**Seawater FPV quadcopter: product brief**

**Who it is for**
- Pilots who film surfing, sailing and beach sport. One dunking ends most of their craft.
- We sell it ready-built through hobby web shops. Owners repair it themselves with hand tools.

**What it is**
- A waterproof FPV quadcopter with ducted 3.5-inch propellers, analog video and GPS.

**Targets**
- Flies again after a fall into the sea. Electronics protected to IP67.
- Dry mass 400 g at most; take-off mass up to 800 g.
- Full thrust 10.7 N per rotor. At least 6 minutes of hover at 800 g.
- At most 240 mm wide; 300 mm long and 100 mm high with its antenna, to fit our carrying case.
- Carries a 150 g action camera. Its mount takes 10 N downward.
- The pilot's camera tilts by hand from level to at least 35 degrees up.
- Rolled over on flat ground, the pilot's lens stays clear.

**Must fit**
- Lithium pack: 6S, 25.2 V full, 1300 mAh, 195 g, up to 38 mm wide, with XT60 plug and 20 mm straps. It rides on top, or underneath when the float is on.
- Our separate float, tied on with 3 mm cord.
- Action cameras with the usual two-finger foot (3 mm fingers) and M5 thumbscrew.
- Sealed 19 mm pilot's camera with M2 side screws.
- Control boards on 30.5 mm M3 holes; video transmitter on 25.5 mm M2 holes.
- USB-C set-up without taking the craft apart.

**Volume, price and shop**
- 1,000 a year. Middle of the market: cost matters, but a craft that dies in water costs us more.
- We are a small drone workshop. We have no carbon-fibre sheet, and our printers take only stiff filament.

## Design

**What the sea and full throttle ask**

At 800 g the craft weighs 7.85 N. Four rotors at 10.7 N give 42.8 N, or 5.5 times that. Without the action camera it weighs about 520 g, so full thrust accelerates it at 42.8 / 0.52 = 82 m/s², and a 195 g pack presses on its seat with 16 N. I design for these loads, for salt water in every gap, and for landing upside down.

**Design decisions**

1. **Let the water through, and seal each unit by itself.** A closed hull of 80 x 60 x 28 mm with 1.5 mm plastic walls weighs about 31 g. It also needs a lid seal and exits for twelve motor leads and two battery leads, and it traps the speed controller's heat. Instead, each control board is potted in silicone under thin aluminium shells, with 9.6 g of potting in all. Camera, transmitter, GPS and receiver are bought sealed. The wires to the control boards are soldered, and their joints buried in silicone, because plugs would corrode. The price is that changing a unit needs a soldering iron.

2. **Hang the motors under the plate.** With motors on top, thrust would pull each bell off its base and load the shaft clip with 10.7 N. Hung below, thrust pushes the bell through a shim into the nearer bearing. The arms then also lie in the slower air above the propellers, not in their wash.

3. **Set the rotors as close as the ducts allow.** Rotor centres are 107.1 mm apart and the duct lips are 105.8 mm across, which leaves 1.3 mm between neighbours. The craft is 213 mm wide.

4. **Carry the load in a flat plate, and let the guard be a guard.** A moulded frame with ducts in one would be scrapped whole after a crash. I route a 3.5 mm phenolic laminate plate and hang the guard from it on seven 18 mm aluminium standoffs.
   - Aluminium sheet of 2 mm would be stiffer for about a tenth more mass, but it stays bent after a crash and screens the aerials.
   - The main arms are 8.5 mm wide and free for 41 mm. If an arm carried the thrust alone: 10.7 x 41 / (8.5 x 3.5² / 6) = 25 MPa.
   - Struts to the nose and tail standoffs share that load.

5. **Mould all four ducts in one piece.** Four separate rings would need four sets of fixings. One polycarbonate guard takes seven screws. Its bore is 93 mm and flares upward as an air inlet; the 90 mm propeller's tips clear it by about 1.8 mm.

6. **Build the motor for salt water round a bought stator.** The wound stator is electrocoated, the bearings are stainless and the shaft is titanium.
   - At 2200 rpm/V the motor gives 4.34 mN m per ampere: (20.2 - 1.5) x 4.34 = 81 mN m at most. The propeller needs about 80 at 40,000 rpm, if the duct does its full share.
   - At an assumed 0.12 ohm a motor, that speed needs 40,000 / 2200 + 20.2 x 0.12 = 20.6 V. The pack's nominal 22.2 V leaves 1.6 V for the drop in pack, plug, leads and speed controller, or 20 milliohm at 81 A. That isn't shown: their resistance must be measured, and the new stator's rpm/V set to suit.
   - Hover at 800 g needs 40,000 x √(7.85 / 42.8) = 17,100 rpm and 15 mN m. The motor can hold 34.
   - No gearing: the propeller sits on the bell under two M2 screws.

7. **Shield the lens with two upright rails.** A moulded canopy needs another tool and covers the battery. Two 2.5 mm laminate rails, 42 mm apart, rise 42.9 mm over the deck near the nose and fall toward the tail. One cross standoff ties them. The pack lies between them, and the strap passes over them.

8. **Print the mounts in PETG, and shape them so that nothing must stretch.**
   - The nose mount holds the pilot's camera between two friction pads, with stops at 0 and 40 degrees. The action camera's three prongs stand on top of it.
   - At the tail, stiff lugs cannot fold to pass the plate. The GPS frame therefore drops in from above, and the tail mount slides on from behind and locks it.
   - The antenna mast slides into a slit socket and is set in silicone, since a stiff socket that gripped it would split.

9. **Bring service and the float to the outside.** The USB-C socket stands on a tab of the flight controller, 9.5 mm off the middle, so that a straight plug passes the side standoff. The tail mount has two 3.6 mm eyes for the float's cord. The bottom plate has strap slots and a rubber pad for the pack.

**Power and leads**

Full throttle draws 4 x 20.2 = 81 A, which empties 1.3 Ah in 58 seconds. The lasting current is 38 A. There the speed controller loses about 4 W; at an estimated 0.19 W/K it runs some 20 K over the air. Cable ties on the two spine standoffs keep the thin leads out of the ducts.

**Making a thousand a year**

- Top plate, bottom plate and rails: routed from sheet. The rails have round reliefs where a square part must seat.
- Guard and propellers: injection moulded, with draft. The battery pad is moulded in rubber and the belly pad die-cut.
- Standoffs: turned from hexagon bar, with some hexagon left for a spanner.
- Motor bases and bell caps: turned, then milled, in 6061 aluminium, anodised. Shafts: turned and ground. Flux rings: turned in steel and coated.
- Shells: milled. Mounts: printed.
- Bought: stators, magnets, bearings, sealed units, stainless screws with nylon patch. Liquid thread locker would craze polycarbonate.

**Assembly, from the plate outward**

1. Build and balance the motors. Pot the boards.
2. On the top plate, fit the battery pad, nose mount, GPS frame and tail mount, then the standoffs, which pin both mounts.
3. Screw on the motors, put in the boards' screws, then fit the rail cage. Thread the strap.
4. Hang the speed controller on its grommets, solder and seal the motor leads, then hang the flight controller.
5. Fit the guard. Solder the remaining leads from below, test them and seal them.
6. Close the bottom plate. Set the speed controller's limit of 40,000 rpm, and only then fit the propellers.

For service, a propeller comes off with two screws and the bottom plate with four. Its leads are long enough for it to move aside.

**Check against the brief**

- IP67: to be tested on every sealed unit. Motors and XT60 run wet; both must be rinsed and dried.
- Flies again after a fall into the sea: to be tested. The bearings' 420 stainless rusts in salt water, so they must also be oiled after rinsing, and a more resistant grade chosen if they still seize.
- Dry mass 400 g: to be weighed. I estimate 325 g. Shells, potting, seals and pads may bring it to 359 g. Stator, magnets and flux ring weigh 19 g a motor; sized for 430 W they add about 4 x 19 x (430 / 335 - 1) = 22 g, which makes 381 g.
- Take-off mass 800 g: to be weighed, as the dry mass is an estimate. 381 + 195 + 150 = 726 g, which leaves 74 g for the action camera's extension and any float.
- Thrust 10.7 N per rotor: missed. The motor gives 335 W at the shaft, and an ideal open rotor needs 280 W, so the margin is thin. A real one this small reaches about 65% of that ideal and takes 430 W, which only a near-perfect duct could cut to 335. Stator and blade pitch must be sized anew by thrust test, and will cost mass and current.
- Hover 6 minutes: to be tested. The shafts need 4 x 0.015 N m x 1,790 rad/s = 107 W. At an assumed efficiency of 70% that is 153 W, or 6.9 A, which gives 9 minutes on four fifths of the pack, or 9 x 335 / 430 = 7 without the duct's help.
- Size: met, 213 mm wide, 260 long and 91 high with the antenna.
- Action camera, 150 g and 10 N: to be tested. A body wider than 42 mm must stand above the rails on an extension. Most 150 g cameras are wider, so we put one in the box, with an M5 x 25 screw and nut for its foot. It measures 40 mm between its bolts, which sets the camera's bolt 11.7 + 40 - 42.9 = 8.8 mm above the rails. It must be tested with the mount. A pocket in one outer prong keeps the nut from turning, which would otherwise have to be held.
- Tilt: met, 0 to 40 degrees.
- Lens clear when rolled over: met, by about 6 mm. The mast stands 12 mm above the cage and hits first. A pack higher than 26 mm also stands proud of the rails' lower rear end.
- Pack width: met, 42 mm between the rails and 39 mm between the lower slots. The lower strap has to pass over the transmitter, through a gap of 3.4 mm, so it is threaded with the bottom plate off.
- Float: to be tested. The eyes take the 3 mm cord, but both are at the tail. A second 3 mm cord, which we put in the box, ties its front to the cross standoff.
- Camera fittings, hole patterns and USB-C: met. The 3 mm fingers have 3.2 mm gaps and the M5 screw 5.2 mm holes. The pilot's camera has 19 mm between its pads, and M2 screws. The hole patterns are 30.5 and 25.5 mm. The widest standard USB-C plug, 12.35 mm, clears the side standoff by 9.5 - 6.2 - 2.5 = 0.8 mm.
- Price: not costed. Parts, moulds and labour must be priced before release.

Other weak spots:
- The XT60 is rated 60 A and bears 81 A only in bursts. Nothing yet ends a burst before the pack is empty, so the speed controller needs a time limit on currents above 60 A. Motors that give 430 W, or 103 mN m at 40,000 rpm, would draw 4 x (103 / 4.34 + 1.5) = 101 A. That heats plug, battery leads and speed controller (101 / 81)² = 1.6 times as much, so all three must be tested with them.
- I estimate 45 MPa at the propeller's blade root, against a yield of 62. A full pack could drive it to 48,000 rpm and 45 x 1.2² = 65 MPa, and throw a blade. We therefore set the speed controller to hold it to 40,000 rpm before the propellers go on, and the propeller must pass an overspeed test. Repeated bursts can crack polycarbonate below its yield, so the new blades' roots must be sized for fatigue too.
- At a modulus of 7 GPa, an arm alone would lean its rotor about 1 mm toward the duct, so tip clearance must be checked at full thrust.
- The laminate's cut edges can take up water; a soak test must show how much.

Open points, not yet in the model below:
- Holding up release: stator and blades.
- Still to be drawn or chosen for the box: the extension with its screw and nut, and the front cord.

design.py (build123d, millimetres) builds the pieces and their assembly, and ends with product, the parts list, where each made piece names the folder of its shop programs. Its other words: bodies: what moves as one, the first standing still; joins: how the copies of a body hold; joints: a tree, each at 0 in the pose drawn; holds_by: the pair that keeps a setting, or hand, or load; stops: copies that meet at the end of a range; cables: drawn only; order: each copy with the way it comes from, and how far; show: about six seconds of the product at work; in_place: wound, tied or threaded where it sits; carries: the load of its use; yearly: how many are made in a year; spec: the ratings, loads, sizes and flows of such a product; drives: what moves each axis; tools: tool points with their payload; balances: it walks, flies, swims or balances. Part 1 of 3:

FILE: design.py
"""Seawater-proof ducted FPV quadcopter, 3.5 inch, analog video. The nose points to -y, the craft's left to +x."""
import functools
import math

from build123d import *


# ---------------------------------------------------------------- layout
DIAGONAL = 151.5
ARM = DIAGONAL / 2 / math.sqrt(2)
# number: side x, side y, spin seen from above (1 anticlockwise), angle of the first blade
ROTORS = {1: (-1, 1, -1, 185), 2: (-1, -1, 1, 234), 3: (1, 1, 1, 96), 4: (1, -1, -1, 248)}
QUARTERS = [(sx, sy) for sx, sy, _, _ in ROTORS.values()]
M3_CLEAR, M2_CLEAR, M3_TAP_DRILL, M2_TAP_DRILL = 3.2, 2.2, 2.5, 1.6
BUTTON_HEADS = {3: (5.7, 1.65, 2), 2: (3.5, 1.1, 1.3)}  # ISO 7380: across, high, key
NUTS = {3: (5.5, 2.4), 2: (4, 1.6)}  # ISO 4032: across flats, high
THIN_NUT_H = 1.6  # ISO 4035 M3
ROUTED_PLAY, PRINTED_PLAY = 0.25, 0.2
BOTTOM_T, BOSS_H, STANDOFF_L, PLATE_T = 2, 10, 18, 3.5
BELLY = 2  # it stands on the belly pad, which is thicker than the screw heads beside it
GUARD_Z = BELLY + BOTTOM_T
SEAT_Z = GUARD_Z + BOSS_H
UNDER = SEAT_Z + STANDOFF_L
DECK = UNDER + PLATE_T  # top of the top plate: heights in the mounts, rails and strap count from here
NOSE_X, NOSE_Y, SIDE_X, SPINE_Y, TAIL_Y = 15.25, -91.7, 45, 35, 83
END_POSTS = [(-NOSE_X, NOSE_Y), (NOSE_X, NOSE_Y), (0, TAIL_Y)]
MID_POSTS = [(-SIDE_X, 0), (SIDE_X, 0), (0, -SPINE_Y), (0, SPINE_Y)]
POSTS = END_POSTS + MID_POSTS
STANDOFF_D, STANDOFF_THREAD, STANDOFF_EDGE = 5, 7, 0.3
STANDOFF_AF, STANDOFF_FOOT = 6, 1  # a hexagon, sunk in the guard's seat, takes a spanner and bears on 22 mm2 of polycarbonate
CROSS_L, CROSS_AF, CROSS_D, CROSS_END = 42, 5.5, 4.6, 5

# ---------------------------------------------------------------- top plate
ARM_W, STRUT_W, SIDE_STRUT_W, TAIL_STRUT_ANGLE = 8.5, 6, 4.7, 143.8
MOTOR_PCD, PAD_LOBE, PAD_WAIST_R, PAD_HOLE = 12, 2.8, 7.5, 7
NOTCH_X, NOTCH_Y, TAIL_END, TAIL_CORNER = 12.25, -66, 86.5, 10
STACK_PITCH = 30.5  # flight controller standard 30.5 x 30.5, M3
STACK_POSTS = [(sx * STACK_PITCH / 2, sy * STACK_PITCH / 2) for sx, sy in QUARTERS]
GPS_Y, GPS_POCKET, GPS_CORNER, GPS_SIZE, GPS_H, GPS_TOP = 68, 23.2, 1.6, 18, 6, 0.7
EAR_X, EAR_Y = 12.25, -58.8
VENT_TIP, VENT_BASE, VENT_HALF = 6, 11.5, 4.8

# ---------------------------------------------------------------- side rails, as (y, height, corner radius)
RAIL_T = 2.5
RAIL_X = (CROSS_L + RAIL_T) / 2
RAIL_OUT = CROSS_L / 2 + RAIL_T
RAIL_CREST, RAIL_SHOULDER = (-68, 43.2), (30.5, 30.4)
RAIL_FOOT = (-88.5, 43)
RAIL_NUTS, RAIL_TABS, TAB_L, TAB_DEPTH = (-74, 29), (-82, 37.5), 6, 3.2
NUT_FLOOR, NUT_ROOM, SCREW_ROOM, RELIEF_R, NUT_RELIEF_R = 1.5, 2.6, 5.3, 0.8, 0.55
CROSS_AT = (-46.3, 27)
RAIL_WINDOWS = [
    [(-85.5, 5.5, 1.1), (-82.3, 5.5, 1.1), (-80.5, 7, 1.1), (-68, 7, 1.1), (-66.2, 5.5, 1.1), (-62.8, 5.5, 2), (-49, 36, 4), (-66.5, 38.4, 3.5), (-89.4, 18, 2)],
    [(-57.8, 5.5, 1.5), (-13.5, 5.5, 1.5), (-41.6, 27, 1.1), (-44.6, 23.2, 3), (-49.4, 24, 1.1)],
    [(-5.2, 5.5, 2), (21.5, 5.5, 1.1), (23.3, 7, 1.1), (36.6, 7, 1.5), (26.8, 26, 2), (-46.6, 35.7, 1.8)],
]

# ---------------------------------------------------------------- guard and bottom plate
RING_BORE, RING_LIP, RING_H, RING_WALL, LIP_LAND, LIP_EDGE, FLARE_FROM = 93, 105.8, 11, 1.4, 1.2, 0.7, 4.5
DRAFT = 1
WEB_T, WEB_FLOOR, BOSS_D, SEAT_D = 1.8, 1, 6.8, 7.2
BOW_X, BOW_R, BOW_ANGLE, SIDE_RIB_X, NOSE_WALL_Y, TAIL_WALL_Y = 84, 60, 30, 60, -95.4, 88.5
BOTTOM_RIM, BOTTOM_SLOT_X, STRAP_SLOT, BOTTOM_WINDOW, DRAIN_Y, DRAIN = 4.5, 21, (3, 24), (13, 13, 3), 24, (14, 6)
VIDEO_PITCH, SPARE_PITCH = 25.5, 20  # video transmitter standards, M2
VIDEO_POSTS = [(sx * VIDEO_PITCH / 2, sy * VIDEO_PITCH / 2) for sx, sy in QUARTERS]

# ---------------------------------------------------------------- motor 2006.5, z from its mounting face toward the propeller
BASE_D, BASE_T, SCALLOP_AT, SCALLOP_R = 15.6, 2.5, 9, 3.5
TUBE_D, COLLAR_D, TUBE_END, TUBE_BORE = 9.4, 9.9, 9.5, 7
BEARING_BORE, BEARING_D, BEARING_W, INNER_RING_D = 3, 8, 4, 4.4  # ball bearing 693
PRESS, SLIP = 0.02, 0.01
BEARING_SEAT = BEARING_D - 0.01  # N7, against a shoulder; retaining compound keeps it tight when hot
JOURNAL_D = BEARING_BORE - SLIP
SHIM_D, SHIM_T = 6, 0.5  # DIN 988; shims a tenth thinner or thicker set the end play
SLOTS, STATOR_D, STATOR_H, STATOR_Z, YOKE_D, TOOTH_W, SHOE_T, SLOT_MOUTH = 12, 20, 6.5, 4.8, 11.6, 1.8, 0.8, 1.1
COIL_TURNS, COIL_PITCH, COIL_END = 4, 0.75, 1.2
POLES, AIR_GAP, MAGNET_L, MAGNET_W = 14, 0.2, 7, 3.9
COMB_H, COMB_SLOT = 1.2, 4  # teeth on the cap's spigot space the magnets while they are bonded; each bell is then balanced to G6.3 with putty
BELL_D, FLUX_BORE, FLUX_FROM, FLUX_TO, FLUX_EDGE, SPIGOT_L, SPIGOT_BORE = 24.6, 23.2, 3.6, 12.6, 0.15, 1, 21.2
CAP_UNDER, CAP_RIM, CAP_EDGE, CAP_CONE, PROP_SEAT, SEAT_DISC = 13, 14, 0.5, 15.3, 17, 10
CAP_BOSS_D, CAP_BOSS_END, CAP_THREAD, CAP_DRILLED = 8, TUBE_END + SHIM_T, 3.9, 4.5  # a bottoming tap leaves 2.9 of full thread for 2.4 of screw
CAP_WINDOWS, CAP_WINDOW = 6, [(5.6, -1.6, 1.1), (9.3, -4.2, 1.1), (10.4, 0, 8), (9.3, 4.2, 1.1), (5.6, 1.6, 1.1)]
SHAFT_END, SHAFT_SHOULDER, SHAFT_TIP, PILOT_D, KNURL_D = -1.3, 12.2, 20, 1.5, 1.58
CLIP_GROOVE, CLIP_D, CLIP_T = 2.3, 6, 0.6  # DIN 6799
PROP_PITCH = 5  # T-mount: two M2 beside a 1.5 pilot
GLUE_GAP = 0.04
SPIGOT_D = FLUX_BORE - GLUE_GAP - 0.06  # room for the flux ring's zinc and electrocoat, which cover its bore too

# ---------------------------------------------------------------- propeller, 90 mm, three blades
BLADES, HUB_D, HUB_H, HUB_SINK, HUB_SINK_D = 3, 11, 6.6, 1, 4
HUB_CORE_AT, HUB_CORE_D, HUB_FLOOR = 3, 2.8, 1.6
# At 40,000 rpm it takes the motor's 0.08 N m and lifts about 1 kg. Each blade pulls with 370 N, and its root flares into the hub:
# 36 MPa along the blade and 45 at the hub, against a yield of 62; a fifth of that at the 17,000 rpm that hover 800 g.
# The aerofoil has a round nose and runs out to 0.4
AEROFOIL = [(0.04, 0.55), (0.15, 0.9), (0.35, 1), (0.65, 0.97), (0.85, 0.85), (0.94, 0.64), (1, 0.3)]  # shares of the chord behind the leading edge, and of the thickness there
# along the blade: trailing edge (across, high), leading edge (across, high), thickness, camber
BLADE_ROWS = [
    (2.8, (-4.3, 2.1), (4.3, 4), 4.8, 0),
    (4.8, (-3.6, 1.6), (5.5, 4.7), 4, 0.1),
    (7, (-3, 1.2), (7.6, 5.5), 3.3, 0.3),
    (11, (-1.9, 0.8), (11, 6.2), 2.5, 0.6),
    (17, (-1.1, 0.7), (13.2, 6.5), 1.9, 0.8),
    (24, (-1.1, 0.8), (13.5, 6.2), 1.5, 0.8),
    (31, (-2, 1.2), (12.1, 5.4), 1.3, 0.7),
    (38, (-3.9, 1.5), (9.2, 4.5), 1.25, 0.6),
    (42, (-5.5, 1.6), (6.9, 4.1), 1.2, 0.5),
    (44.5, (-6.6, 1.7), (5.2, 3.8), 1.2, 0.4),
]

# ---------------------------------------------------------------- camera and mounts
CAMERA_W, CAMERA_BACK, CAMERA_FRONT, LENS_D, LENS_END, LENS_EDGE = 19, 5, 5, 14.5, 14.3, 0.7  # micro camera standard, M2 pivots
PIVOT_Y, PIVOT_H, TILT, TILT_MOST = -79.3, -6.6, 15, 40
HOOD_X, HOOD_FRONT, HOOD_CORNER, HOOD_REAR = 14, -91, (10.6, -86.6), -58.8
BROW_Y, BROW_LOW, BROW_TOP = -88.8, 9.3, 10.7
# The shoulders fall in one sweep from the brow to the ears, and from the prongs to the sides: y, and the height at each of SHOULDER_X
SHOULDER_X = (8, 11.6, HOOD_X + 0.2)
SHOULDER_ROWS = [(-92, 10.6, 11, 8.6), (-86, 10.7, 9.2, 6.9), (-80, 9, 7.1, 5.3), (-74, 6.6, 5.2, 3.9), (-68, 5.1, 3.9, 2.9), (-62, 3.5, 2.7, 2.2), (-56, 1.6, 1.5, 1.4)]
ROOM_X, ARCH_TOP, ARCH_SIDE, ARCH_R, ARCH_CROWN, ROOF = CAMERA_W / 2 + PRINTED_PLAY, 8.5, 6.4, 4.5, 20, 4.6
CHEEK_X, CHEEK_REAR, CHEEK_HEEL, LEAD_IN, SLEEVE_D, SLEEVE_L, EAR_T, EAR_END = 13, -68.3, -72, 1, 7.6, 10, 2.5, -54.8
FRICTION_D, STOP_X = 9, 6  # the camera is clamped between two pads, and its back meets two lugs at either end of its tilt
PRONG_AT, PRONG_R, PRONG_X, PRONG_MID, PRONG_GAP, PRONG_BOLT = (-73.2, 11.7), 5.6, 8.8, 3, 3.2, 5.2  # action camera mount, M5 thumbscrew and nut
PRONG_NUT = (8, 2.2)  # ISO 4032 M5: across flats, and how deep it sits in the prong
PRONG_FOOT, PRONG_CREST, PRONG_HEEL, GAP_Y, GAP_FLOOR = -88.3, (-74.6, -69.4), -59.2, (-86.8, -66), 3.4
MAST_MOUTH, MAST_ANGLE, MAST_D, MAST_GRIP, MAST_L, MAST_CAP = (102.3, 0.6), 47, 3.8, 10, 55, (15.8, 13)
MAST_SLIT, MAST_SINK, MAST_POINT = 1.3, 0.4, 1.2
MAST_BORE = MAST_D + PRINTED_PLAY  # a stiff filament would split, so the mast slides in and is set in silicone
TAIL_FLOOR, WING_X, WING_FRONT, WING_FLOOR, POCKET_TOP, POCKET_FLOOR, LUG_X = -15.5, 15, 63, -12.5, 2, -7.8, 13.7
GPS_FRAME = GPS_POCKET - 2 * PRINTED_PLAY
TONGUE_X, TONGUE_TIP = 10.4, (-5.8, -5.2)  # the wings' tongues run in the GPS frame's grooves
EYE_AT, EYE_R, EYE_HOLE, EYE_X = (88, 13.6), 4.2, 3.6, (8, 11.5)
DIPOLE_AT, DIPOLE_D, DIPOLE_L, DIPOLE_HOLE = (91.2, -6.8), 1.2, 49, 1.4
WELL_Y, WELL_FLOOR, WAY_W, WAY_TOP, KEEL_FRONT = (87.2, 93), -12.8, 2.8, -8.9, 77.5  # cable ways past the tail standoff
RECEIVER = (12, 18, 4)
TIE_Y, TIE_W, TIE_T, TIE_HEAD, TIE_LEAD_X = 91.5, 2.5, 1, (5, 4.7, 3.6), 2.2

# ---------------------------------------------------------------- stack
BOARD_T, BOARD_HOLE = 1.6, 4
GROMMET_D, GROMMET_SHORT, GROMMET_LONG = 5.4, 0.8, 3.7  # as squeezed by the stack nuts; free, the flanges are 0.9 and 4.2
GROMMET_L = GROMMET_SHORT + BOARD_T + GROMMET_LONG
STACK_TOP = UNDER - NUTS[3][1]
ESC_Z = STACK_TOP - GROMMET_LONG - BOARD_T  # underside of the speed controller
FC_Z = ESC_Z - GROMMET_SHORT - GROMMET_LONG  # bare side of the flight controller; its parts face down
ESC_HALF, ESC_TAB_X, ESC_TAB_Y = 21.5, 12, 29.5
PHASE_X, PHASE_PITCH, PHASE_HOLE = 19.6, 3.85, 1.3
BATTERY_PAD, BATTERY_HOLE = (8.3, 23.5), 3.3
BULK_Y, BULK_D, BULK_L, BULK_PITCH, BULK_HOLE = 25, 10, 12.5, 5, 0.9
SIGNAL_PITCH, SIGNAL_HOLE, LINK_Y = 2.2, 0.8, -19.6
LINK = ["VBAT", "GND", "M1", "M2", "M3", "M4", "CURR", "GND"]
FC_HALF, FC_ROWS = 19.6, (14.6, 17.4)
# row y, first place and nets of each group of solder pads on the flight controller; they lie outside the shell, and face down
FC_PORTS = {
    "link": (-FC_ROWS[1], -3.5, LINK[::-1]),
    "camera": (-FC_ROWS[0], -4, ["+5V", "GND", "CAM"]),
    "video": (-FC_ROWS[0], 1, ["+10V", "GND", "VTX", "AUDIO"]),
    "gps": (FC_ROWS[0], -4, ["+5V", "GND", "TX1", "RX1"]),
    "receiver": (FC_ROWS[0], 1, ["+5V", "GND", "TX2", "RX2"]),
}
# Each shell stands on four feet, on laminate without copper, and is located by their pegs. Its rim stays off the board, with potting under it.
SHELL_ROOM, SHELL_CLEAR, SHELL_WALL, SHELL_EDGE, SHELL_LIFT = (16.6, 11.7), 2.8, 0.8, 0.3, 0.4
FOOT_D, PEG_D, PEG_L, PEG_HOLE = 2.5, 1.35, 0.7, 1.5
ESC_FEET, FC_FEET = ([(sx * x, sy * y) for sx, sy in QUARTERS] for x, y in ((18.2, 18.2), (17.8, 7.5)))
ESC_SHELL_H, ESC_LOBE, FET_LAND, FC_SHELL_H, FC_SHELL_X = 2.7, 19.8, 1.4, 3.3, 19.2  # the lands come within 0.4 of the MOSFETs
DRIVER_ROOM, SHELL_SLANT = 4.1, 17  # a nut driver reaches the stack nuts
# USB Type-C receptacle, on a tab of the board: a straight plug passes beside the side standoff and over the guard
USB_FACE, USB_Y, USB_TAB, USB_BODY, USB_MOUTH = 30.5, 9.5, 6, (7.3, 8.94, 3.26), (8.34, 2.56)
USB_TONGUE, USB_SQUEEZE, USB_GRIP = (6.7, 0.7), 0.17, (11, 4, 1.2)
USB_AT = USB_FACE - 3.675  # the middle of its land pattern: two pegs and four legs
USB_PEGS, USB_LEGS = (-2.605, 2.89, 0.65), [(-3.105, 4.32, 1.7, 0.6), (1.075, 4.32, 1.4, 0.6)]
LAMP_AT, LAMP_WINDOW = (-14.6, 0), (2.2, 5.6)
SEAL_COVER, SEAL_RIM, SOLDER_H, SIGNAL_D = 1, 0.6, 0.6, 0.8  # paste over the top of each lead or joint, and beyond the board's edge
VIDEO_CASE, VIDEO_STEP = (31, 7.5), (3.5, 0.8)  # its cover stands back from its base: above the foot, how far

# ---------------------------------------------------------------- pad, strap, tape, battery plug
PAD_HALF, PAD_T, PAD_BAY, PAD_EYE, TREAD_PITCH, TREAD_GROOVE, TREAD_DEPTH = (20.5, 22), 3.5, 3, 7.4, 2, 0.5, 0.3  # thicker than the rail nuts stand high
BELLY_PAD, BELLY_EYE = [(18.5, 17, 4), (10.5, 31, 3)], 4.5  # on water the battery is strapped against it
STRAP_W, STRAP_T, STRAP_Y, STRAP_CROWN, SEAM_IN, SEAM_W, SEAM_DEPTH = 20, 1.5, -1, 4.2, 2.5, 0.6, 0.3
BUCKLE_WIRE, BUCKLE_SPAN, BUCKLE_X, BUCKLE_DROP = 1.8, (22.4, 15), -25.8, 0.8
LEAD_D, BATTERY_LEAD_D, TAPE_AT, TAPE_W, TAPE_T = 1.6, 3.4, 49.5, 11, 0.25
COAX_D, LOOM_H, LOOM_CORNER = 1.2, -12, 1.2  # a tie round each spine standoff keeps the thin leads out of the ducts
TIE_SPAN = TIE_LEAD_X + BATTERY_LEAD_D / 2
WAY_X, WAY_H = TIE_SPAN + WAY_W / 2, WAY_TOP - WAY_W / 2
XT60, XT60_PITCH = (15.6, 8.1, 16), 7.2
PLUG_PLANE = Plane((-14.6, 122.6, DECK - 20.2), x_dir=(0.81, 0.42, -0.41), z_dir=(-0.53, 0.81, -0.22))


# ================================================================ sketch helpers
def outline(corners):
    """A face from (x, y, radius) corners."""
    points, runs = [Vector(c[0], c[1]) for c in corners], []
    for k, corner in enumerate(corners):
        at, radius = points[k], corner[2] if len(corner) > 2 else 0
        back, on = (points[k - 1] - at).normalized(), (points[(k + 1) % len(points)] - at).normalized()
        half = math.radians(back.get_angle(on)) / 2
        reach = radius / math.tan(half)
        runs.append((at + back * reach, at + (back + on).normalized() * (radius / math.sin(half) - radius), at + on * reach, radius))
    edges = []
    for (start, middle, end, radius), following in zip(runs, runs[1:] + runs[:1]):
        if radius:
            edges.append(Edge.make_three_point_arc(start, middle, end))
        if (following[0] - end).length > 1e-6:
            edges.append(Edge.make_line(end, following[0]))
    face = Face(Wire(edges))
    return face if face.normal_at().Z > 0 else -face


def flipped(corners):
    return [(-c[0], *c[1:]) for c in reversed(corners)]


def symmetric(half):
    return outline(half + flipped([c for c in half if c[0]]))


def four_ways(quarter):
    return symmetric([(x, -y, r) for x, y, r in reversed(quarter)] + quarter)


def toward(point, angle, distance):
    return point[0] + distance * math.cos(math.radians(angle)), point[1] + distance * math.sin(math.radians(angle))


def edge_line(point, angle, right=0):
    """The line that runs at this angle, so far to the right of the point."""
    return toward(point, angle - 90, right), angle


def meet(first, second, radius):
    """The corner in which two such lines cross."""
    (p, a), (q, b) = first, second
    run = ((q[0] - p[0]) * math.sin(math.radians(b)) - (q[1] - p[1]) * math.cos(math.radians(b))) / math.sin(math.radians(b - a))
    return *toward(p, a, run), radius


def turned(profile):
    """A body of revolution about z from (radius, z) corners."""
    return Solid.revolve(Plane.XZ * outline(profile), 360, Axis.Z)


def ring(inner, outer, length, edge=0):
    corners = [(inner / 2, 0), (outer / 2 - edge, 0), (outer / 2, edge), (outer / 2, length - edge), (outer / 2 - edge, length), (inner / 2, length)]
    return turned(list(dict.fromkeys(corners)))


ON_BASE, DOWN = (Align.CENTER, Align.CENTER, Align.MIN), Rot(180, 0, 0)


def motor_pad(centre, first, last):
    """Corners of a motor pad between two struts: three lobes with waists between them."""
    lobes = [toward(centre, a, MOTOR_PCD / 2) for a in (-90, 0, 90)]
    sides = [edge_line(lobes[k], a, PAD_LOBE) for k, a in ((0, -12), (0, 68), (1, 22), (1, 158), (2, 112), (2, 192))]
    lines = [first, *sides, last]
    return [meet(a, b, r) for a, b, r in zip(lines, lines[1:], (2, PAD_LOBE, PAD_WAIST_R, PAD_LOBE, PAD_WAIST_R, PAD_LOBE, 2))]


def vents():
    return [Rot(0, 0, 90 * k) * outline([(VENT_TIP, 0, 1.1), (VENT_BASE, -VENT_HALF, 1.1), (VENT_BASE, VENT_HALF, 1.1)]) for k in range(4)]


def make_top_plate():
    front, rear, side, nose = (ARM, -ARM), (ARM, ARM), (SIDE_X, 0), (NOSE_X, NOSE_Y)
    tine, tail_root = STRUT_W / 2, (TAIL_CORNER, TAIL_END)
    nose_strut, tail_strut = edge_line(nose, 45, tine), edge_line(tail_root, TAIL_STRUT_ANGLE)
    front_arm, rear_arm = edge_line(front, 135, ARM_W / 2), edge_line(rear, 45, ARM_W / 2)
    side_struts = edge_line(side, 45, tine), edge_line(side, 135, tine)
    rim = [(NOTCH_X, NOTCH_Y, 2), meet(edge_line(nose, -90, tine), nose_strut, tine), *motor_pad(front, nose_strut, front_arm),
           meet(front_arm, side_struts[0], 5), meet(*side_struts, tine), meet(side_struts[1], rear_arm, 5),
           *motor_pad(rear, rear_arm, tail_strut), (*tail_root, 4)]
    front_arm, rear_arm = edge_line(front, 135, -ARM_W / 2), edge_line(rear, 45, -ARM_W / 2)
    nose_strut, tail_strut = edge_line(nose, 45, -tine), edge_line(tail_root, TAIL_STRUT_ANGLE, -STRUT_W)
    upright = lambda x: edge_line((x, 0), 90)
    side_struts = edge_line(side, 45, tine - SIDE_STRUT_W), edge_line(side, 135, tine - SIDE_STRUT_W)
    windows = [
        [meet(front_arm, nose_strut, 7), meet(nose_strut, upright(27), 1.5), (27, -68, 3), (15, -53.5, 3), (15, -27, 2), meet(front_arm, edge_line((0, -27), 0), 2)],
        [meet(rear_arm, tail_strut, 5), meet(tail_strut, upright(16.5), 1.6), (16.5, 57.5, 2), (21, 53, 2), (21, 46, 2), (26, 42, 2), meet(rear_arm, upright(26), 1.5)],
        [meet(*side_struts, 1.2), meet(side_struts[0], upright(RAIL_OUT), 1.5), meet(side_struts[1], upright(RAIL_OUT), 1.5)],
        [(4, 26.5, 1.2), (9.5, 24, 1.2), (9.5, 36.5, 1.2), (4, 35.5, 1.2)],
        [(4, -26.5, 1.2), (9.5, -24, 1.2), (9.5, -36.5, 1.2), (4, -35.5, 1.2)],
    ]
    with BuildPart() as plate:
        with BuildSketch():
            add(symmetric(rim))
            for window in windows:
                add([outline(window), outline(flipped(window))], mode=Mode.SUBTRACT)
            for way in (-1, 1):
                add(symmetric([(0, way * 39.8, 20), (8.5, way * 41.8, 1.5), (8.5, way * 51.5, 1.5)]), mode=Mode.SUBTRACT)
            add(vents(), mode=Mode.SUBTRACT)
            with Locations((-16.7, 38.5), (16.7, 38.5)):  # for a second strap
                SlotOverall(29, 2.6, rotation=90, mode=Mode.SUBTRACT)
            with Locations([(s * RAIL_X, y) for s in (-1, 1) for y in RAIL_TABS]):
                SlotCenterToCenter(TAB_L, RAIL_T + ROUTED_PLAY, rotation=90, mode=Mode.SUBTRACT)
            with Locations((0, GPS_Y)):
                RectangleRounded(GPS_POCKET, GPS_POCKET, GPS_CORNER, mode=Mode.SUBTRACT)
        extrude(amount=PLATE_T)
        with Locations(POSTS + STACK_POSTS + [(s * RAIL_X, y) for s in (-1, 1) for y in RAIL_NUTS]):
            Hole(M3_CLEAR / 2)
        with Locations((-EAR_X, EAR_Y), (EAR_X, EAR_Y)):
            Hole(M2_CLEAR / 2)
        with Locations([(sx * ARM, sy * ARM) for sx, sy in QUARTERS]):
            Hole(PAD_HOLE / 2)
            with PolarLocations(MOTOR_PCD / 2, 4):
                Hole(M2_CLEAR / 2)
    return plate.part


def rail_top(y):
    return RAIL_CREST[1] + (RAIL_SHOULDER[1] - RAIL_CREST[1]) * (y - RAIL_CREST[0]) / (RAIL_SHOULDER[0] - RAIL_CREST[0])


def make_side_rail():
    """Lies flat: x is the craft's y, y the height over the deck."""
    flats = NUTS[3][0] + ROUTED_PLAY
    with BuildPart() as rail:
        with BuildSketch():
            add(outline([(RAIL_FOOT[0], 0, 1), (RAIL_FOOT[1], 0, 1), (RAIL_FOOT[1], 6, 3), (*RAIL_SHOULDER, 3), (*RAIL_CREST, 6), (-94.2, 19.5, 5)]))
            with Locations([(y, 0) for y in RAIL_TABS]):
                RectangleRounded(TAB_L, 2 * TAB_DEPTH, 0.6)
            with Locations([(y + s * (TAB_L / 2 + RELIEF_R), 0) for y in RAIL_TABS for s in (-1, 1)]):
                Circle(RELIEF_R, mode=Mode.SUBTRACT)
            add([outline(window) for window in RAIL_WINDOWS], mode=Mode.SUBTRACT)
            with Locations([(y, 0) for y in RAIL_NUTS]):
                RectangleRounded(M3_CLEAR, 2 * SCREW_ROOM, 0.6, mode=Mode.SUBTRACT)
            with Locations([(y, NUT_FLOOR) for y in RAIL_NUTS]):
                add(symmetric([(flats / 2, 0), (flats / 2, NUT_ROOM, RELIEF_R)]), mode=Mode.SUBTRACT)
                with Locations([(s * flats / 2, NUT_RELIEF_R) for s in (-1, 1)]):  # cutter reliefs beside the nut's seat
                    Circle(NUT_RELIEF_R, mode=Mode.SUBTRACT)
        extrude(amount=RAIL_T)
        with Locations(CROSS_AT):
            Hole(M3_CLEAR / 2)
    return rail.part


def drains():
    RectangleRounded(*BOTTOM_WINDOW, mode=Mode.SUBTRACT)
    with GridLocations(0, 2 * DRAIN_Y, 1, 2):
        SlotOverall(*DRAIN, mode=Mode.SUBTRACT)


def make_bottom_plate():
    with BuildPart() as plate:  # its outline follows the rings
        with BuildSketch() as star:
            Rectangle(2 * (SIDE_X + BOTTOM_RIM), 2 * (SPINE_Y + BOTTOM_RIM))
            with GridLocations(2 * ARM, 2 * ARM, 2, 2):
                Circle(RING_BORE / 2 + 0.5, mode=Mode.SUBTRACT)
            fillet(star.vertices(), 3)
            with GridLocations(2 * BOTTOM_SLOT_X, 0, 2, 1):  # for the battery's strap on water
                SlotOverall(STRAP_SLOT[1], STRAP_SLOT[0], rotation=90, mode=Mode.SUBTRACT)
            drains()
        extrude(amount=BOTTOM_T)
        with Locations(MID_POSTS + STACK_POSTS):
            Hole(M3_CLEAR / 2)
        with Locations(VIDEO_POSTS + [(sx * SPARE_PITCH / 2, sy * SPARE_PITCH / 2) for sx, sy in QUARTERS]):
            Hole(M2_CLEAR / 2)
    return plate.part


# ================================================================ guard
LEAN = math.tan(math.radians(DRAFT))


def duct(radius, top_radius, straight, top):
    """The solid inside a wall that rises with draft and then flares to the lip."""
    knee = radius + straight * LEAN
    flare = Edge.make_tangent_arc((knee, 0, straight), (LEAN, 0, 1), (top_radius, 0, top))
    rest = [(top_radius, 0, top), *([(top_radius + LEAN, 0, RING_H)] if top < RING_H else []), (0, 0, RING_H), (0, 0, 0), (radius, 0, 0), (knee, 0, straight)]
    return Solid.revolve(Face(Wire([flare, *(Edge.make_line(a, b) for a, b in zip(rest, rest[1:]))])), 360, Axis.Z)


def guard_bores():
    bore = duct(RING_BORE / 2, RING_LIP / 2 - LIP_LAND, FLARE_FROM, RING_H)
    return [Pos(sx * ARM, sy * ARM) * bore for sx, sy in QUARTERS]


def guard_seats():
    """The room of each standoff's foot and screw."""
    seat = turned([(0, 0), (M3_CLEAR / 2, 0), (M3_CLEAR / 2 + BOSS_H * LEAN / 2, BOSS_H), (SEAT_D / 2, BOSS_H), (SEAT_D / 2 + 0.1, RING_H), (0, RING_H)])
    return [Pos(x, y) * seat for x, y in POSTS]


def web_section():
    foot = WEB_T / 2 - (RING_H - WEB_FLOOR) * LEAN
    return outline([(-foot, WEB_FLOOR), (foot, WEB_FLOOR), (WEB_T / 2, RING_H), (-WEB_T / 2, RING_H)])


def make_guard():
    straight_webs = [((-ARM, y), (ARM, y)) for y in (NOSE_WALL_Y, NOSE_Y + 1.2, -SPINE_Y, SPINE_Y, TAIL_Y, TAIL_WALL_Y)]
    straight_webs += [((s * x, -ARM), (s * x, ARM)) for s in (-1, 1) for x in (SIDE_X, SIDE_RIB_X)] + [((0, TAIL_Y), (0, TAIL_WALL_Y))]
    with BuildPart() as guard:
        with GridLocations(2 * ARM, 2 * ARM, 2, 2):
            add(duct(RING_BORE / 2 + RING_WALL, RING_LIP / 2 - LEAN, FLARE_FROM - 0.8, RING_H - LIP_EDGE))
        for start, end in straight_webs:
            run = Vector(end) - Vector(start)
            extrude(Plane(start, x_dir=Vector(0, 0, 1).cross(run), z_dir=run) * web_section(), run.length)
        for turn in (0, 180):
            hub = Rot(0, 0, turn) * Pos(BOW_X + BOW_R, 0) * Rot(0, 0, 180 - BOW_ANGLE)
            revolve(hub * Pos(BOW_R, 0) * (Plane.XZ * web_section()), Axis(hub.position, (0, 0, 1)), 2 * BOW_ANGLE)
        with Locations(POSTS):
            Cone(BOSS_D / 2 - BOSS_H * LEAN, BOSS_D / 2, BOSS_H, align=ON_BASE)
        add(guard_bores() + guard_seats(), mode=Mode.SUBTRACT)
    return guard.part


# ================================================================ standoffs
def make_standoff():
    with BuildPart() as standoff:
        with BuildSketch():
            RegularPolygon(STANDOFF_AF / 2, 6, major_radius=False)
            Circle(M3_TAP_DRILL / 2, mode=Mode.SUBTRACT)
        extrude(amount=STANDOFF_FOOT)
        add(ring(M3_TAP_DRILL, STANDOFF_D, STANDOFF_L, STANDOFF_EDGE))
        with Locations((0, 0, 0), (0, 0, STANDOFF_L - STANDOFF_THREAD)):
            Cylinder(1.5, STANDOFF_THREAD, align=ON_BASE, mode=Mode.SUBTRACT)
    return standoff.part


CROSS_DRILLED = STANDOFF_THREAD + 2.5


def make_cross_standoff():
    corner = CROSS_AF / math.sqrt(3)
    with BuildPart() as standoff:
        with BuildSketch():
            RegularPolygon(corner, 6)
        extrude(amount=CROSS_L)
        add(turned([(corner + 1, CROSS_END), (CROSS_D / 2, CROSS_END), (CROSS_D / 2, CROSS_L - CROSS_END), (corner + 1, CROSS_L - CROSS_END)]), mode=Mode.SUBTRACT)
        with Locations(Pos(0, 0, 0), Pos(0, 0, CROSS_L) * Rot(180, 0, 0)):
            add(turned([(0, 0), (1.5, 0), (1.5, STANDOFF_THREAD), (M3_TAP_DRILL / 2, STANDOFF_THREAD), (M3_TAP_DRILL / 2, CROSS_DRILLED), (0, CROSS_DRILLED + 0.45)]), mode=Mode.SUBTRACT)
    return standoff.part


# ================================================================ printed mounts, z = 0 at the deck
def sideways(face, near, far=None, mode=Mode.ADD):
    """Extrudes a (y, height) profile across the craft: from -near to near, or between near and far on both sides."""
    for start, end in ([(-near, near)] if far is None else [(near, far), (-far, -near)]):
        extrude(Plane.YZ.offset(start) * face, end - start, mode=mode)


def disc(centre, radius):
    return Pos(*centre) * Face(Wire.make_circle(radius))


def standoff_bore(length):
    bore = (STANDOFF_D + PRINTED_PLAY) / 2
    return turned([(0, 0), (bore + 0.3, 0), (bore, 0.5), (bore, length), (0, length)])


CHEEK_LOW, CHEEK_TOP = -PLATE_T - SLEEVE_L, -PLATE_T - PRINTED_PLAY


def shoulder_section(y, *heights):
    right, left = ([Vector(side * x, y, z) for x, z in zip(SHOULDER_X, heights)] for side in (1, -1))
    foot = [right[-1], Vector(SHOULDER_X[-1], y, -1), Vector(-SHOULDER_X[-1], y, -1), left[-1]]
    slopes = [Edge.make_spline(points, parameters=[0, 1, 2]) for points in (right, left[::-1])]
    return Wire([Edge.make_line(left[0], right[0]), slopes[0], *(Edge.make_line(a, b) for a, b in zip(foot, foot[1:])), slopes[1]])


def camera_room():
    """Open below and in front: an arch for the lens, and behind it a lower roof over the camera's case."""
    with BuildPart(mode=Mode.PRIVATE) as room:
        extrude(Plane.XZ.offset(-HOOD_FRONT) * symmetric([(ROOM_X, -1), (ROOM_X, ARCH_SIDE, ARCH_R), (0, ARCH_TOP, ARCH_CROWN)]), HOOD_FRONT - PIVOT_Y + 2)
        sideways(outline([(-85, -1), (-85, ROOF), (-73, ROOF, 3), (CHEEK_REAR, 1.5), (CHEEK_REAR, -1)]), ROOM_X)
    return room.part


def tilt_stop():
    """The camera's back lies flat on its upright face when level, and on its leaning face at the most tilt."""
    level, raised = (edge_line((PIVOT_Y, PIVOT_H), 90 - tilt, CAMERA_BACK) for tilt in (0, TILT_MOST))
    floor, rear = edge_line((0, CHEEK_LOW), 0), edge_line((CHEEK_REAR, 0), 90)
    return outline([meet(floor, level, 0), meet(level, raised, 0), meet(raised, rear, 0), meet(rear, floor, 0)])


def camera_cheeks():
    """They pass through the plate's notch. Under the plate they widen, after a lead-in, and run out into the sleeves round the nose standoffs."""
    pivot, nose, side, back = (PIVOT_Y, PIVOT_H), (NOSE_X, NOSE_Y), NOTCH_X - PRINTED_PLAY, NOTCH_Y - PRINTED_PLAY
    bevel = HOOD_FRONT + (HOOD_CORNER[1] - HOOD_FRONT) * (side - HOOD_CORNER[0]) / (HOOD_X - HOOD_CORNER[0])
    collar = [(ROOM_X, CHEEK_REAR), (ROOM_X, HOOD_FRONT), (HOOD_CORNER[0], HOOD_FRONT), (side, bevel), (side, back, 2)]
    web = [(ROOM_X, HOOD_FRONT), toward(nose, 225, SLEEVE_D / 2), toward(nose, 90, SLEEVE_D / 2 - 0.4), (CHEEK_X, NOSE_Y + 5),
           (CHEEK_X, CHEEK_REAR - 3 * LEAD_IN), (side, CHEEK_REAR), (ROOM_X, CHEEK_REAR)]
    with BuildPart(mode=Mode.PRIVATE) as cheeks:
        extrude(symmetric(collar), CHEEK_TOP)
        for corners in (web, flipped(web)):
            extrude(Plane.XY.offset(CHEEK_LOW) * outline(corners), CHEEK_TOP - CHEEK_LOW)
        sideways(tilt_stop(), STOP_X, ROOM_X)
        sideways(outline([(CHEEK_HEEL, CHEEK_LOW), (CHEEK_REAR, CHEEK_LOW), (CHEEK_REAR, PIVOT_H - 1)]), CHEEK_X, mode=Mode.SUBTRACT)
        with Locations([(x, y, CHEEK_LOW) for x, y in END_POSTS[:2]]):
            Cylinder(SLEEVE_D / 2, CHEEK_TOP - CHEEK_LOW, align=ON_BASE)
            add(standoff_bore(SLEEVE_L), mode=Mode.SUBTRACT)
        with Locations([Pos(s * ROOM_X, *pivot) * Rot(0, -s * 90, 0) for s in (-1, 1)]):
            Cone(FRICTION_D / 2, FRICTION_D / 2 - 0.6, PRINTED_PLAY, align=ON_BASE)
        sideways(disc(pivot, M2_CLEAR / 2), CHEEK_X, mode=Mode.SUBTRACT)
    return cheeks.part


def make_camera_mount():
    room, cheeks, crest, gap = camera_room(), camera_cheeks(), PRONG_AT[1] + PRONG_R, (PRONG_MID / 2, PRONG_MID / 2 + PRONG_GAP)
    with BuildPart() as mount:
        # hood, with its chamfered corners and brow
        add(Solid.make_loft([shoulder_section(*row) for row in SHOULDER_ROWS]))
        extrude(symmetric([(HOOD_CORNER[0], HOOD_FRONT), (HOOD_X, HOOD_CORNER[1], 2), (HOOD_X, -61), (5, HOOD_REAR - 1)]), crest, mode=Mode.INTERSECT)
        sideways(outline([(HOOD_FRONT, BROW_LOW), (2 * BROW_Y - HOOD_FRONT, 2 * BROW_TOP - BROW_LOW), (HOOD_FRONT, crest)]), HOOD_X, mode=Mode.SUBTRACT)
        # two screw ears, and three prongs
        extrude(symmetric([(HOOD_X - 1, -63.5), (15.1, -60.8, 2), (15.1, -57, 1), (13.4, EAR_END, 1), (9.2, EAR_END, 1), (5, HOOD_REAR, 1)]), EAR_T)
        sideways(outline([(EAR_END - LEAD_IN, 0), (EAR_END, 0), (EAR_END, LEAD_IN / 2)]), HOOD_X + 2, mode=Mode.SUBTRACT)  # lead-in onto the plate
        sideways(outline([(PRONG_FOOT, BROW_TOP - 0.2), (PRONG_CREST[0], crest, 3), (PRONG_CREST[1], crest, PRONG_R), (PRONG_HEEL, EAR_T), (PRONG_FOOT, EAR_T)]), PRONG_X)
        add(room, mode=Mode.SUBTRACT)
        add(cheeks)
        # gaps for the action camera's fingers, and its thumbscrew
        sideways(outline([(GAP_Y[0], 0), (CHEEK_REAR, 0), (CHEEK_REAR, 1.5), (GAP_Y[1], GAP_FLOOR), (PRONG_HEEL, EAR_T), (PRONG_HEEL, crest), (PRONG_FOOT, crest),
                          (PRONG_FOOT, BROW_TOP - 0.2), (GAP_Y[0], BROW_TOP - 0.2)]), *gap, mode=Mode.SUBTRACT)
        sideways(disc(PRONG_AT, PRONG_BOLT / 2), PRONG_X, mode=Mode.SUBTRACT)
        with BuildSketch(Plane.YZ.offset(PRONG_X)):  # the nut's pocket, in the left prong
            with Locations(PRONG_AT):
                RegularPolygon((PRONG_NUT[0] + PRINTED_PLAY) / 2, 6, major_radius=False)
        extrude(amount=-PRONG_NUT[1], mode=Mode.SUBTRACT)
        with Locations((-EAR_X, EAR_Y), (EAR_X, EAR_Y)):
            Hole(M2_CLEAR / 2)
    return mount.part


MAST_PLANE = Plane((0, *MAST_MOUTH), x_dir=(1, 0, 0), z_dir=(0, *toward((0, 0), MAST_ANGLE, 1)))


def mast_bore():
    jaw = MAST_BORE / 2
    return MAST_PLANE * turned([(0, -MAST_GRIP - MAST_POINT), (jaw, -MAST_GRIP), (jaw, -MAST_SINK), (jaw + MAST_SINK, 0), (0, 0)])


def tongues(play=0):
    """Two vees along y. With play they are the grooves, which keep the lower flanks: these draw the wings up to the plate."""
    tip, root, low, high = TONGUE_X - play, GPS_POCKET / 2, TONGUE_TIP[0] + play, TONGUE_TIP[1] + play / 2
    corners = [(tip, low), (root, low - root + tip), (root, high + root - tip), (tip, high)]
    return [Plane.XZ * outline(side) for side in (corners, flipped(corners))]


def make_gps_frame():
    """Drops into the plate's square until its two lugs lie on the deck. The tail mount's tongues lock it there from below."""
    half, room, floor = GPS_FRAME / 2, GPS_SIZE + PRINTED_PLAY, GPS_TOP - GPS_H
    with BuildPart() as frame:
        with BuildSketch(Plane.XY.offset(POCKET_FLOOR)):
            RectangleRounded(GPS_FRAME, GPS_FRAME, GPS_CORNER)
        extrude(amount=POCKET_TOP - POCKET_FLOOR)
        extrude(four_ways([(LUG_X, 2.2, 3), (half - 0.8, 6.4, 0)]), POCKET_TOP)
        chamfer(frame.edges().group_by(Axis.Z)[-1] + frame.edges().group_by(Axis.Z)[0], 0.5)
        with Locations((0, 0, floor)):
            Box(room, room, POCKET_TOP - floor, align=ON_BASE, mode=Mode.SUBTRACT)
        with Locations((0, -half, floor)):  # window for its wires
            Box(6, GPS_FRAME - room, -PLATE_T - floor, align=ON_BASE, mode=Mode.SUBTRACT)
        for groove in tongues(PRINTED_PLAY):
            extrude(groove, half, both=True, mode=Mode.SUBTRACT)
    return frame.part


def tail_well():
    """The two coaxial leads turn in it. The slit of the mast's socket runs out into it, so that the mast's lead is laid in with its plug on."""
    low = toward(MAST_MOUTH, MAST_ANGLE - 90, MAST_SLIT / 2)
    foot = meet(edge_line(low, MAST_ANGLE), edge_line((WELL_Y[1], 0), 90), 0)
    with BuildPart(mode=Mode.PRIVATE) as well:
        sideways(outline([(WELL_Y[0], WELL_FLOOR), (WELL_Y[1], WELL_FLOOR), (WELL_Y[1], 5), (WELL_Y[0], 5)]), TIE_SPAN + WAY_W)
        sideways(outline([foot, low, (low[0], 5), (WELL_Y[1], 5)]), MAST_SLIT / 2)
    return well.part


def tail_ear():
    """Lies flat: x is the craft's y, y the height over the deck."""
    with BuildPart() as ear:
        with BuildSketch() as plan:
            add(outline([(96, -PLATE_T), (94.2, 2, 8), (EYE_AT[0] + 2.6, EYE_AT[1]), (EYE_AT[0] - 2.8, EYE_AT[1] - 1), (89.3, 1.5, 5), (88, -PLATE_T)]))
            add(disc(EYE_AT, EYE_R))
            fillet([v for v in plan.vertices() if 0 < EYE_AT[1] - v.Y < EYE_R], 2)
            add(disc(EYE_AT, EYE_HOLE / 2), mode=Mode.SUBTRACT)
        extrude(amount=(EYE_X[1] - EYE_X[0]) / 2, both=True)
        fillet([e for e in ear.edges() if e.bounding_box().size.Z < 0.01 and e.center().Y > 0.1 - PLATE_T], 0.5)
    return ear.part


def make_tail_mount():
    """Slides under the plate from behind and hangs on the GPS frame; the tail standoff then pins its keel."""
    top, half, ear, well, bay_end = -PLATE_T, GPS_POCKET / 2, tail_ear(), tail_well(), GPS_Y + (GPS_FRAME + PRINTED_PLAY) / 2
    with BuildPart() as mount:
        # keel round the tail standoff, and the wings under the plate, with the bay for the GPS frame and the receiver between them
        loft([Plane.XY.offset(top) * symmetric([(12, KEEL_FRONT), (11.7, 96.6, 1), (4, 100.5, 1)]),
              Plane.XY.offset(TAIL_FLOOR) * symmetric([(9.5, KEEL_FRONT), (8.5, 94, 2), (4.4, 96, 1)])], ruled=True)
        extrude(Plane.XY.offset(top) * symmetric([(WING_X, WING_FRONT, 1), (WING_X, 82.5, 2), (9, 90.5)]), WING_FLOOR - top)
        sideways(disc((71.5, -16.5), 6.6), WING_X, mode=Mode.SUBTRACT)
        bay_floor = POCKET_FLOOR - PRINTED_PLAY
        sideways(outline([(WING_FRONT, TAIL_FLOOR), (KEEL_FRONT, TAIL_FLOOR), (KEEL_FRONT, bay_floor), (bay_end, bay_floor), (bay_end, top), (WING_FRONT, top)]), half, mode=Mode.SUBTRACT)
        for tongue in tongues():
            extrude(Pos(0, bay_end) * tongue, bay_end - WING_FRONT, dir=(0, -1, 0))
        extrude(symmetric([(half, WING_FRONT), (TONGUE_X, WING_FRONT + 2 * LEAD_IN)]), WING_FLOOR, mode=Mode.SUBTRACT)
        sideways(outline([(WING_FRONT, top - LEAD_IN / 2), (WING_FRONT + LEAD_IN, top), (WING_FRONT, top)]), WING_X, mode=Mode.SUBTRACT)  # lead-in under the plate
        # two ears with eyes for the float's cord
        for side in (-1, 1):
            add(Plane.YZ.offset(side * sum(EYE_X) / 2) * ear)
        # slit socket for the mast
        add(MAST_PLANE * turned([(0, -MAST_GRIP), (5, -MAST_GRIP), (3.9, 0, 0.8), (0, 0)]))
        add([mast_bore(), well], mode=Mode.SUBTRACT)
        # two ways, open below, from the well past the standoff; the battery leads' tie passes round the floor between them
        sideways(outline([(KEEL_FRONT, TAIL_FLOOR), (WELL_Y[1], TAIL_FLOOR), (WELL_Y[1], WAY_TOP), (KEEL_FRONT, WAY_TOP)]), TIE_SPAN, TIE_SPAN + WAY_W, mode=Mode.SUBTRACT)
        sideways(disc(DIPOLE_AT, DIPOLE_HOLE / 2), WING_X, mode=Mode.SUBTRACT)
        add(Pos(0, TAIL_Y, TAIL_FLOOR) * standoff_bore(top - TAIL_FLOOR), mode=Mode.SUBTRACT)
    return mount.part

# ================================================================ motor
def make_motor_base():
    seat, bore, tube = BEARING_SEAT / 2, TUBE_BORE / 2, (TUBE_D - GLUE_GAP) / 2
    with BuildPart() as base:
        add(turned([(seat + 0.2, 0), (BASE_D / 2, 0), (BASE_D / 2, BASE_T), (COLLAR_D / 2, BASE_T), (COLLAR_D / 2, STATOR_Z), (tube, STATOR_Z),
                    (tube, TUBE_END - 0.2), (tube - 0.2, TUBE_END), (seat + 0.2, TUBE_END), (seat, TUBE_END - 0.2), (seat, TUBE_END - BEARING_W),
                    (bore, TUBE_END - BEARING_W), (bore, BEARING_W), (seat, BEARING_W), (seat, 0.2)]))
        with PolarLocations(SCALLOP_AT, 4, 45):  # the leads leave by one of these
            Cylinder(SCALLOP_R, BASE_T, align=ON_BASE, mode=Mode.SUBTRACT)
        with PolarLocations(MOTOR_PCD / 2, 4):
            Cylinder(1, BASE_T, align=ON_BASE, mode=Mode.SUBTRACT)
    return base.part


def make_stator_core():
    with BuildPart() as core:
        with BuildSketch():
            Circle(STATOR_D / 2)
            Circle(STATOR_D / 2 - SHOE_T, mode=Mode.SUBTRACT)
            with PolarLocations(STATOR_D / 2, SLOTS, 180 / SLOTS):
                Rectangle(3, SLOT_MOUTH, mode=Mode.SUBTRACT)
            with PolarLocations((STATOR_D + YOKE_D) / 4 - SHOE_T / 2, SLOTS):
                Rectangle((STATOR_D - YOKE_D) / 2, TOOTH_W)
            Circle(YOKE_D / 2)
            Circle(TUBE_D / 2, mode=Mode.SUBTRACT)
        extrude(amount=STATOR_H)
    return core.part


def make_stator_winding():
    first = YOKE_D / 2 + 0.1
    with BuildPart() as coil:
        for k in range(COIL_TURNS):
            at = first + k * COIL_PITCH
            width = 2 * at * math.tan(math.pi / SLOTS) - 0.15
            with BuildSketch(Plane.YZ.offset(at)):
                with Locations((0, STATOR_H / 2)):
                    RectangleRounded(width, STATOR_H + 2 * (COIL_END - 0.15 * (k % 2)), COIL_END)
                    Rectangle(TOOTH_W, STATOR_H, mode=Mode.SUBTRACT)
            extrude(amount=COIL_PITCH)
    with BuildPart() as winding:
        with PolarLocations(0, SLOTS):
            add(coil.part)
        add(Pos(0, 0, -0.9) * ring(YOKE_D - 0.6, YOKE_D + 0.8, 0.6))  # the turns that cross from coil to coil
    return winding.part


def make_bell_cap():
    spigot, foot, seat = SPIGOT_D / 2, FLUX_TO - SPIGOT_L - COMB_H, BEARING_BORE / 2
    with BuildPart() as cap:
        add(turned([(PILOT_D / 2, SHAFT_SHOULDER), (seat, SHAFT_SHOULDER), (seat, CAP_BOSS_END + 0.15), (seat + 0.15, CAP_BOSS_END), (CAP_BOSS_D / 2, CAP_BOSS_END), (CAP_BOSS_D / 2, CAP_UNDER),
                    (SPIGOT_BORE / 2, CAP_UNDER), (SPIGOT_BORE / 2, foot), (spigot - 0.2, foot), (spigot, foot + 0.2), (spigot, FLUX_TO),
                    (BELL_D / 2, FLUX_TO), (BELL_D / 2, CAP_RIM - CAP_EDGE), (BELL_D / 2 - CAP_EDGE, CAP_RIM), (SEAT_DISC / 2, CAP_CONE), (SEAT_DISC / 2, PROP_SEAT), (PILOT_D / 2, PROP_SEAT)]))
        with BuildSketch(Plane.XY.offset(foot)):
            with PolarLocations(spigot, POLES):
                Rectangle(4, COMB_SLOT)
        extrude(amount=COMB_H, mode=Mode.SUBTRACT)
        with BuildSketch():
            with PolarLocations(0, CAP_WINDOWS):
                add(outline(CAP_WINDOW))
        extrude(amount=PROP_SEAT, mode=Mode.SUBTRACT)
        with Locations((-PROP_PITCH / 2, 0, PROP_SEAT), (PROP_PITCH / 2, 0, PROP_SEAT)):
            add(turned([(0, 0), (1, 0), (1, -CAP_THREAD), (M2_TAP_DRILL / 2, -CAP_THREAD), (M2_TAP_DRILL / 2, -CAP_DRILLED), (0, -CAP_DRILLED - 0.3)]), mode=Mode.SUBTRACT)
    return cap.part


def make_flux_ring():
    with BuildPart() as tube:
        add(ring(FLUX_BORE, BELL_D, FLUX_TO - FLUX_FROM, FLUX_EDGE))
    return tube.part


def make_magnet():
    with BuildPart() as magnet:
        with BuildSketch():
            Circle(SPIGOT_D / 2)
            Circle(STATOR_D / 2 + AIR_GAP, mode=Mode.SUBTRACT)
            Rectangle(SPIGOT_D, MAGNET_W, align=(Align.MIN, Align.CENTER), mode=Mode.INTERSECT)
        extrude(amount=MAGNET_L)
    return magnet.part


GROOVE_W = CLIP_T + 0.05


def make_motor_shaft():
    """Slides through the bearings. Its full diameter is pressed into the cap's boss, and a straight knurl holds it there when hot and wet."""
    journal, seat, knurl, pilot, groove = JOURNAL_D / 2, (BEARING_BORE + PRESS) / 2, KNURL_D / 2, (PILOT_D - 2 * SLIP) / 2, CLIP_GROOVE / 2
    with BuildPart() as shaft:
        add(turned([(0, SHAFT_END), (journal - 0.2, SHAFT_END), (journal, SHAFT_END + 0.2), (journal, -GROOVE_W), (groove, -GROOVE_W), (groove, 0), (journal, 0),
                    (journal, CAP_BOSS_END), (seat, CAP_BOSS_END), (seat, SHAFT_SHOULDER - 0.2), (seat - 0.2, SHAFT_SHOULDER), (knurl, SHAFT_SHOULDER), (knurl, PROP_SEAT - 1.2), (pilot, PROP_SEAT - 1),
                    (pilot, SHAFT_TIP - 0.2), (pilot - 0.2, SHAFT_TIP), (0, SHAFT_TIP)]))
    return shaft.part


def make_bearing_outer_ring():
    land, shield = TUBE_BORE / 2 - 0.1, INNER_RING_D / 2 + 0.1
    with BuildPart() as outer:
        add(ring(2 * land, BEARING_D, BEARING_W, 0.15))
        add(Pos(0, 0, 0.2) * ring(2 * shield, 2 * land, BEARING_W - 0.4))
    return outer.part


def make_bearing_inner_ring():
    with BuildPart() as inner:
        add(ring(BEARING_BORE, INNER_RING_D, BEARING_W))
    return inner.part


def make_shim():
    with BuildPart() as shim:
        add(ring(BEARING_BORE + 0.05, SHIM_D, SHIM_T))
    return shim.part


def make_e_clip():
    with BuildPart() as clip:
        with BuildSketch():
            Circle(CLIP_D / 2)
            Circle(CLIP_GROOVE / 2, mode=Mode.SUBTRACT)
            add(outline([(0, -0.97), (1, -0.97), (3, -1.6), (3, 1.6), (1, 0.97), (0, 0.97)]), mode=Mode.SUBTRACT)
            with Locations(toward((0, 0), 120, 1.3), toward((0, 0), 240, 1.3)):
                Circle(0.7, mode=Mode.SUBTRACT)
        extrude(amount=CLIP_T)
    return clip.part


# ================================================================ propellers
def mean_line(row, share):
    """The point of a blade's cambered mean line that lies this share of the chord behind its leading edge."""
    along, trail, lead, _, camber = row
    return Vector(along, *lead) * (1 - share) + Vector(along, *trail) * share + (0, 0, 4 * camber * share * (1 - share))


def blade_section(row):
    upper, lower = ([mean_line(row, share) + (0, 0, side * part * row[3] / 2) for share, part in AEROFOIL] for side in (1, -1))
    runs = [math.sqrt(share) for share, _ in AEROFOIL]
    skin = Edge.make_spline([*upper[::-1], mean_line(row, 0), *lower], parameters=[*(-run for run in runs[::-1]), 0, *runs])
    return Wire([skin, Edge.make_line(lower[-1], upper[-1])])


def hub_holes():
    """Those that come from below, and those that come from the motor's side."""
    screw = turned([(0, 0), (HUB_SINK_D / 2 - 0.1, 0), (HUB_SINK_D / 2 - 0.15, HUB_SINK), (M2_CLEAR / 2 + 0.05, HUB_SINK), (M2_CLEAR / 2, HUB_H), (0, HUB_H)])
    pilot = turned([(0, HUB_H - 3.5), (PILOT_D / 2 + 0.02, HUB_H - 3.5), (PILOT_D / 2 + 0.05, HUB_H), (0, HUB_H)])
    core = turned([(0, HUB_FLOOR), (HUB_CORE_D / 2 - 0.1, HUB_FLOOR, 0.4), (HUB_CORE_D / 2, HUB_H), (0, HUB_H)])
    return [Pos(s * PROP_PITCH / 2, 0) * screw for s in (-1, 1)], [pilot, *[Pos(0, s * HUB_CORE_AT) * core for s in (-1, 1)]]


@functools.cache
def make_propeller_ccw():
    screws, cores = hub_holes()
    with BuildPart() as propeller:
        Cone(HUB_D / 2, HUB_D / 2 - HUB_H * LEAN * 0.6, HUB_H, align=ON_BASE)
        with PolarLocations(0, BLADES):
            add(Solid.make_loft([blade_section(row) for row in BLADE_ROWS]))
        add(screws + cores, mode=Mode.SUBTRACT)
    return propeller.part


def make_propeller_cw():
    with BuildPart() as propeller:
        add(make_propeller_ccw())
        mirror(about=Plane.XZ, mode=Mode.REPLACE)
    return propeller.part


# ================================================================ boards and their shells
def phase_holes(sx, sy):
    return [(sx * PHASE_X, sy * (k + 0.5) * PHASE_PITCH) for k in range(3)]


def hole_row(y, first, nets):
    return [((first + k) * SIGNAL_PITCH, y) for k in range(len(nets))]


ESC_LINK = hole_row(LINK_Y, -3.5, LINK)
ESC_PLAN = symmetric([(ESC_HALF, -ESC_HALF, 4), (ESC_HALF, ESC_HALF, 4), (ESC_TAB_X, ESC_HALF, 1), (ESC_TAB_X, ESC_TAB_Y, 4)])
USB_TAB_END = USB_FACE - 0.5
FC_PLAN = outline([(-FC_HALF, FC_HALF, 3.7), (-FC_HALF, -FC_HALF, 3.7), (FC_HALF, -FC_HALF, 3.7), (FC_HALF, USB_Y - USB_TAB, 1.5), (USB_TAB_END, USB_Y - USB_TAB, 1),
                   (USB_TAB_END, USB_Y + USB_TAB, 1), (FC_HALF + 3, USB_Y + USB_TAB, 2), (FC_HALF - 1.1, FC_HALF, 3.7)])


def make_speed_controller():
    with BuildPart() as board:
        extrude(ESC_PLAN, BOARD_T)
        for places, d in ((STACK_POSTS, BOARD_HOLE), (ESC_FEET, PEG_HOLE), ([p for q in QUARTERS for p in phase_holes(*q)], PHASE_HOLE), (ESC_LINK, SIGNAL_HOLE),
                          ([(s * BATTERY_PAD[0], BATTERY_PAD[1]) for s in (-1, 1)], BATTERY_HOLE), ([(s * BULK_PITCH / 2, BULK_Y) for s in (-1, 1)], BULK_HOLE)):
            with Locations(places):
                Hole(d / 2)
    return board.part


def make_flight_controller():
    with BuildPart() as board:
        extrude(FC_PLAN, BOARD_T)
        for places, d in ((STACK_POSTS, BOARD_HOLE), (FC_FEET, PEG_HOLE)):
            with Locations(places):
                Hole(d / 2)
        with BuildSketch():
            with Locations([(USB_AT + USB_PEGS[0], USB_Y + s * USB_PEGS[1]) for s in (-1, 1)]):
                Circle(USB_PEGS[2] / 2)
            for x, y, length, width in USB_LEGS:
                with Locations((USB_AT + x, USB_Y + y), (USB_AT + x, USB_Y - y)):
                    SlotOverall(length, width)
        extrude(amount=BOARD_T, mode=Mode.SUBTRACT)
    return board.part
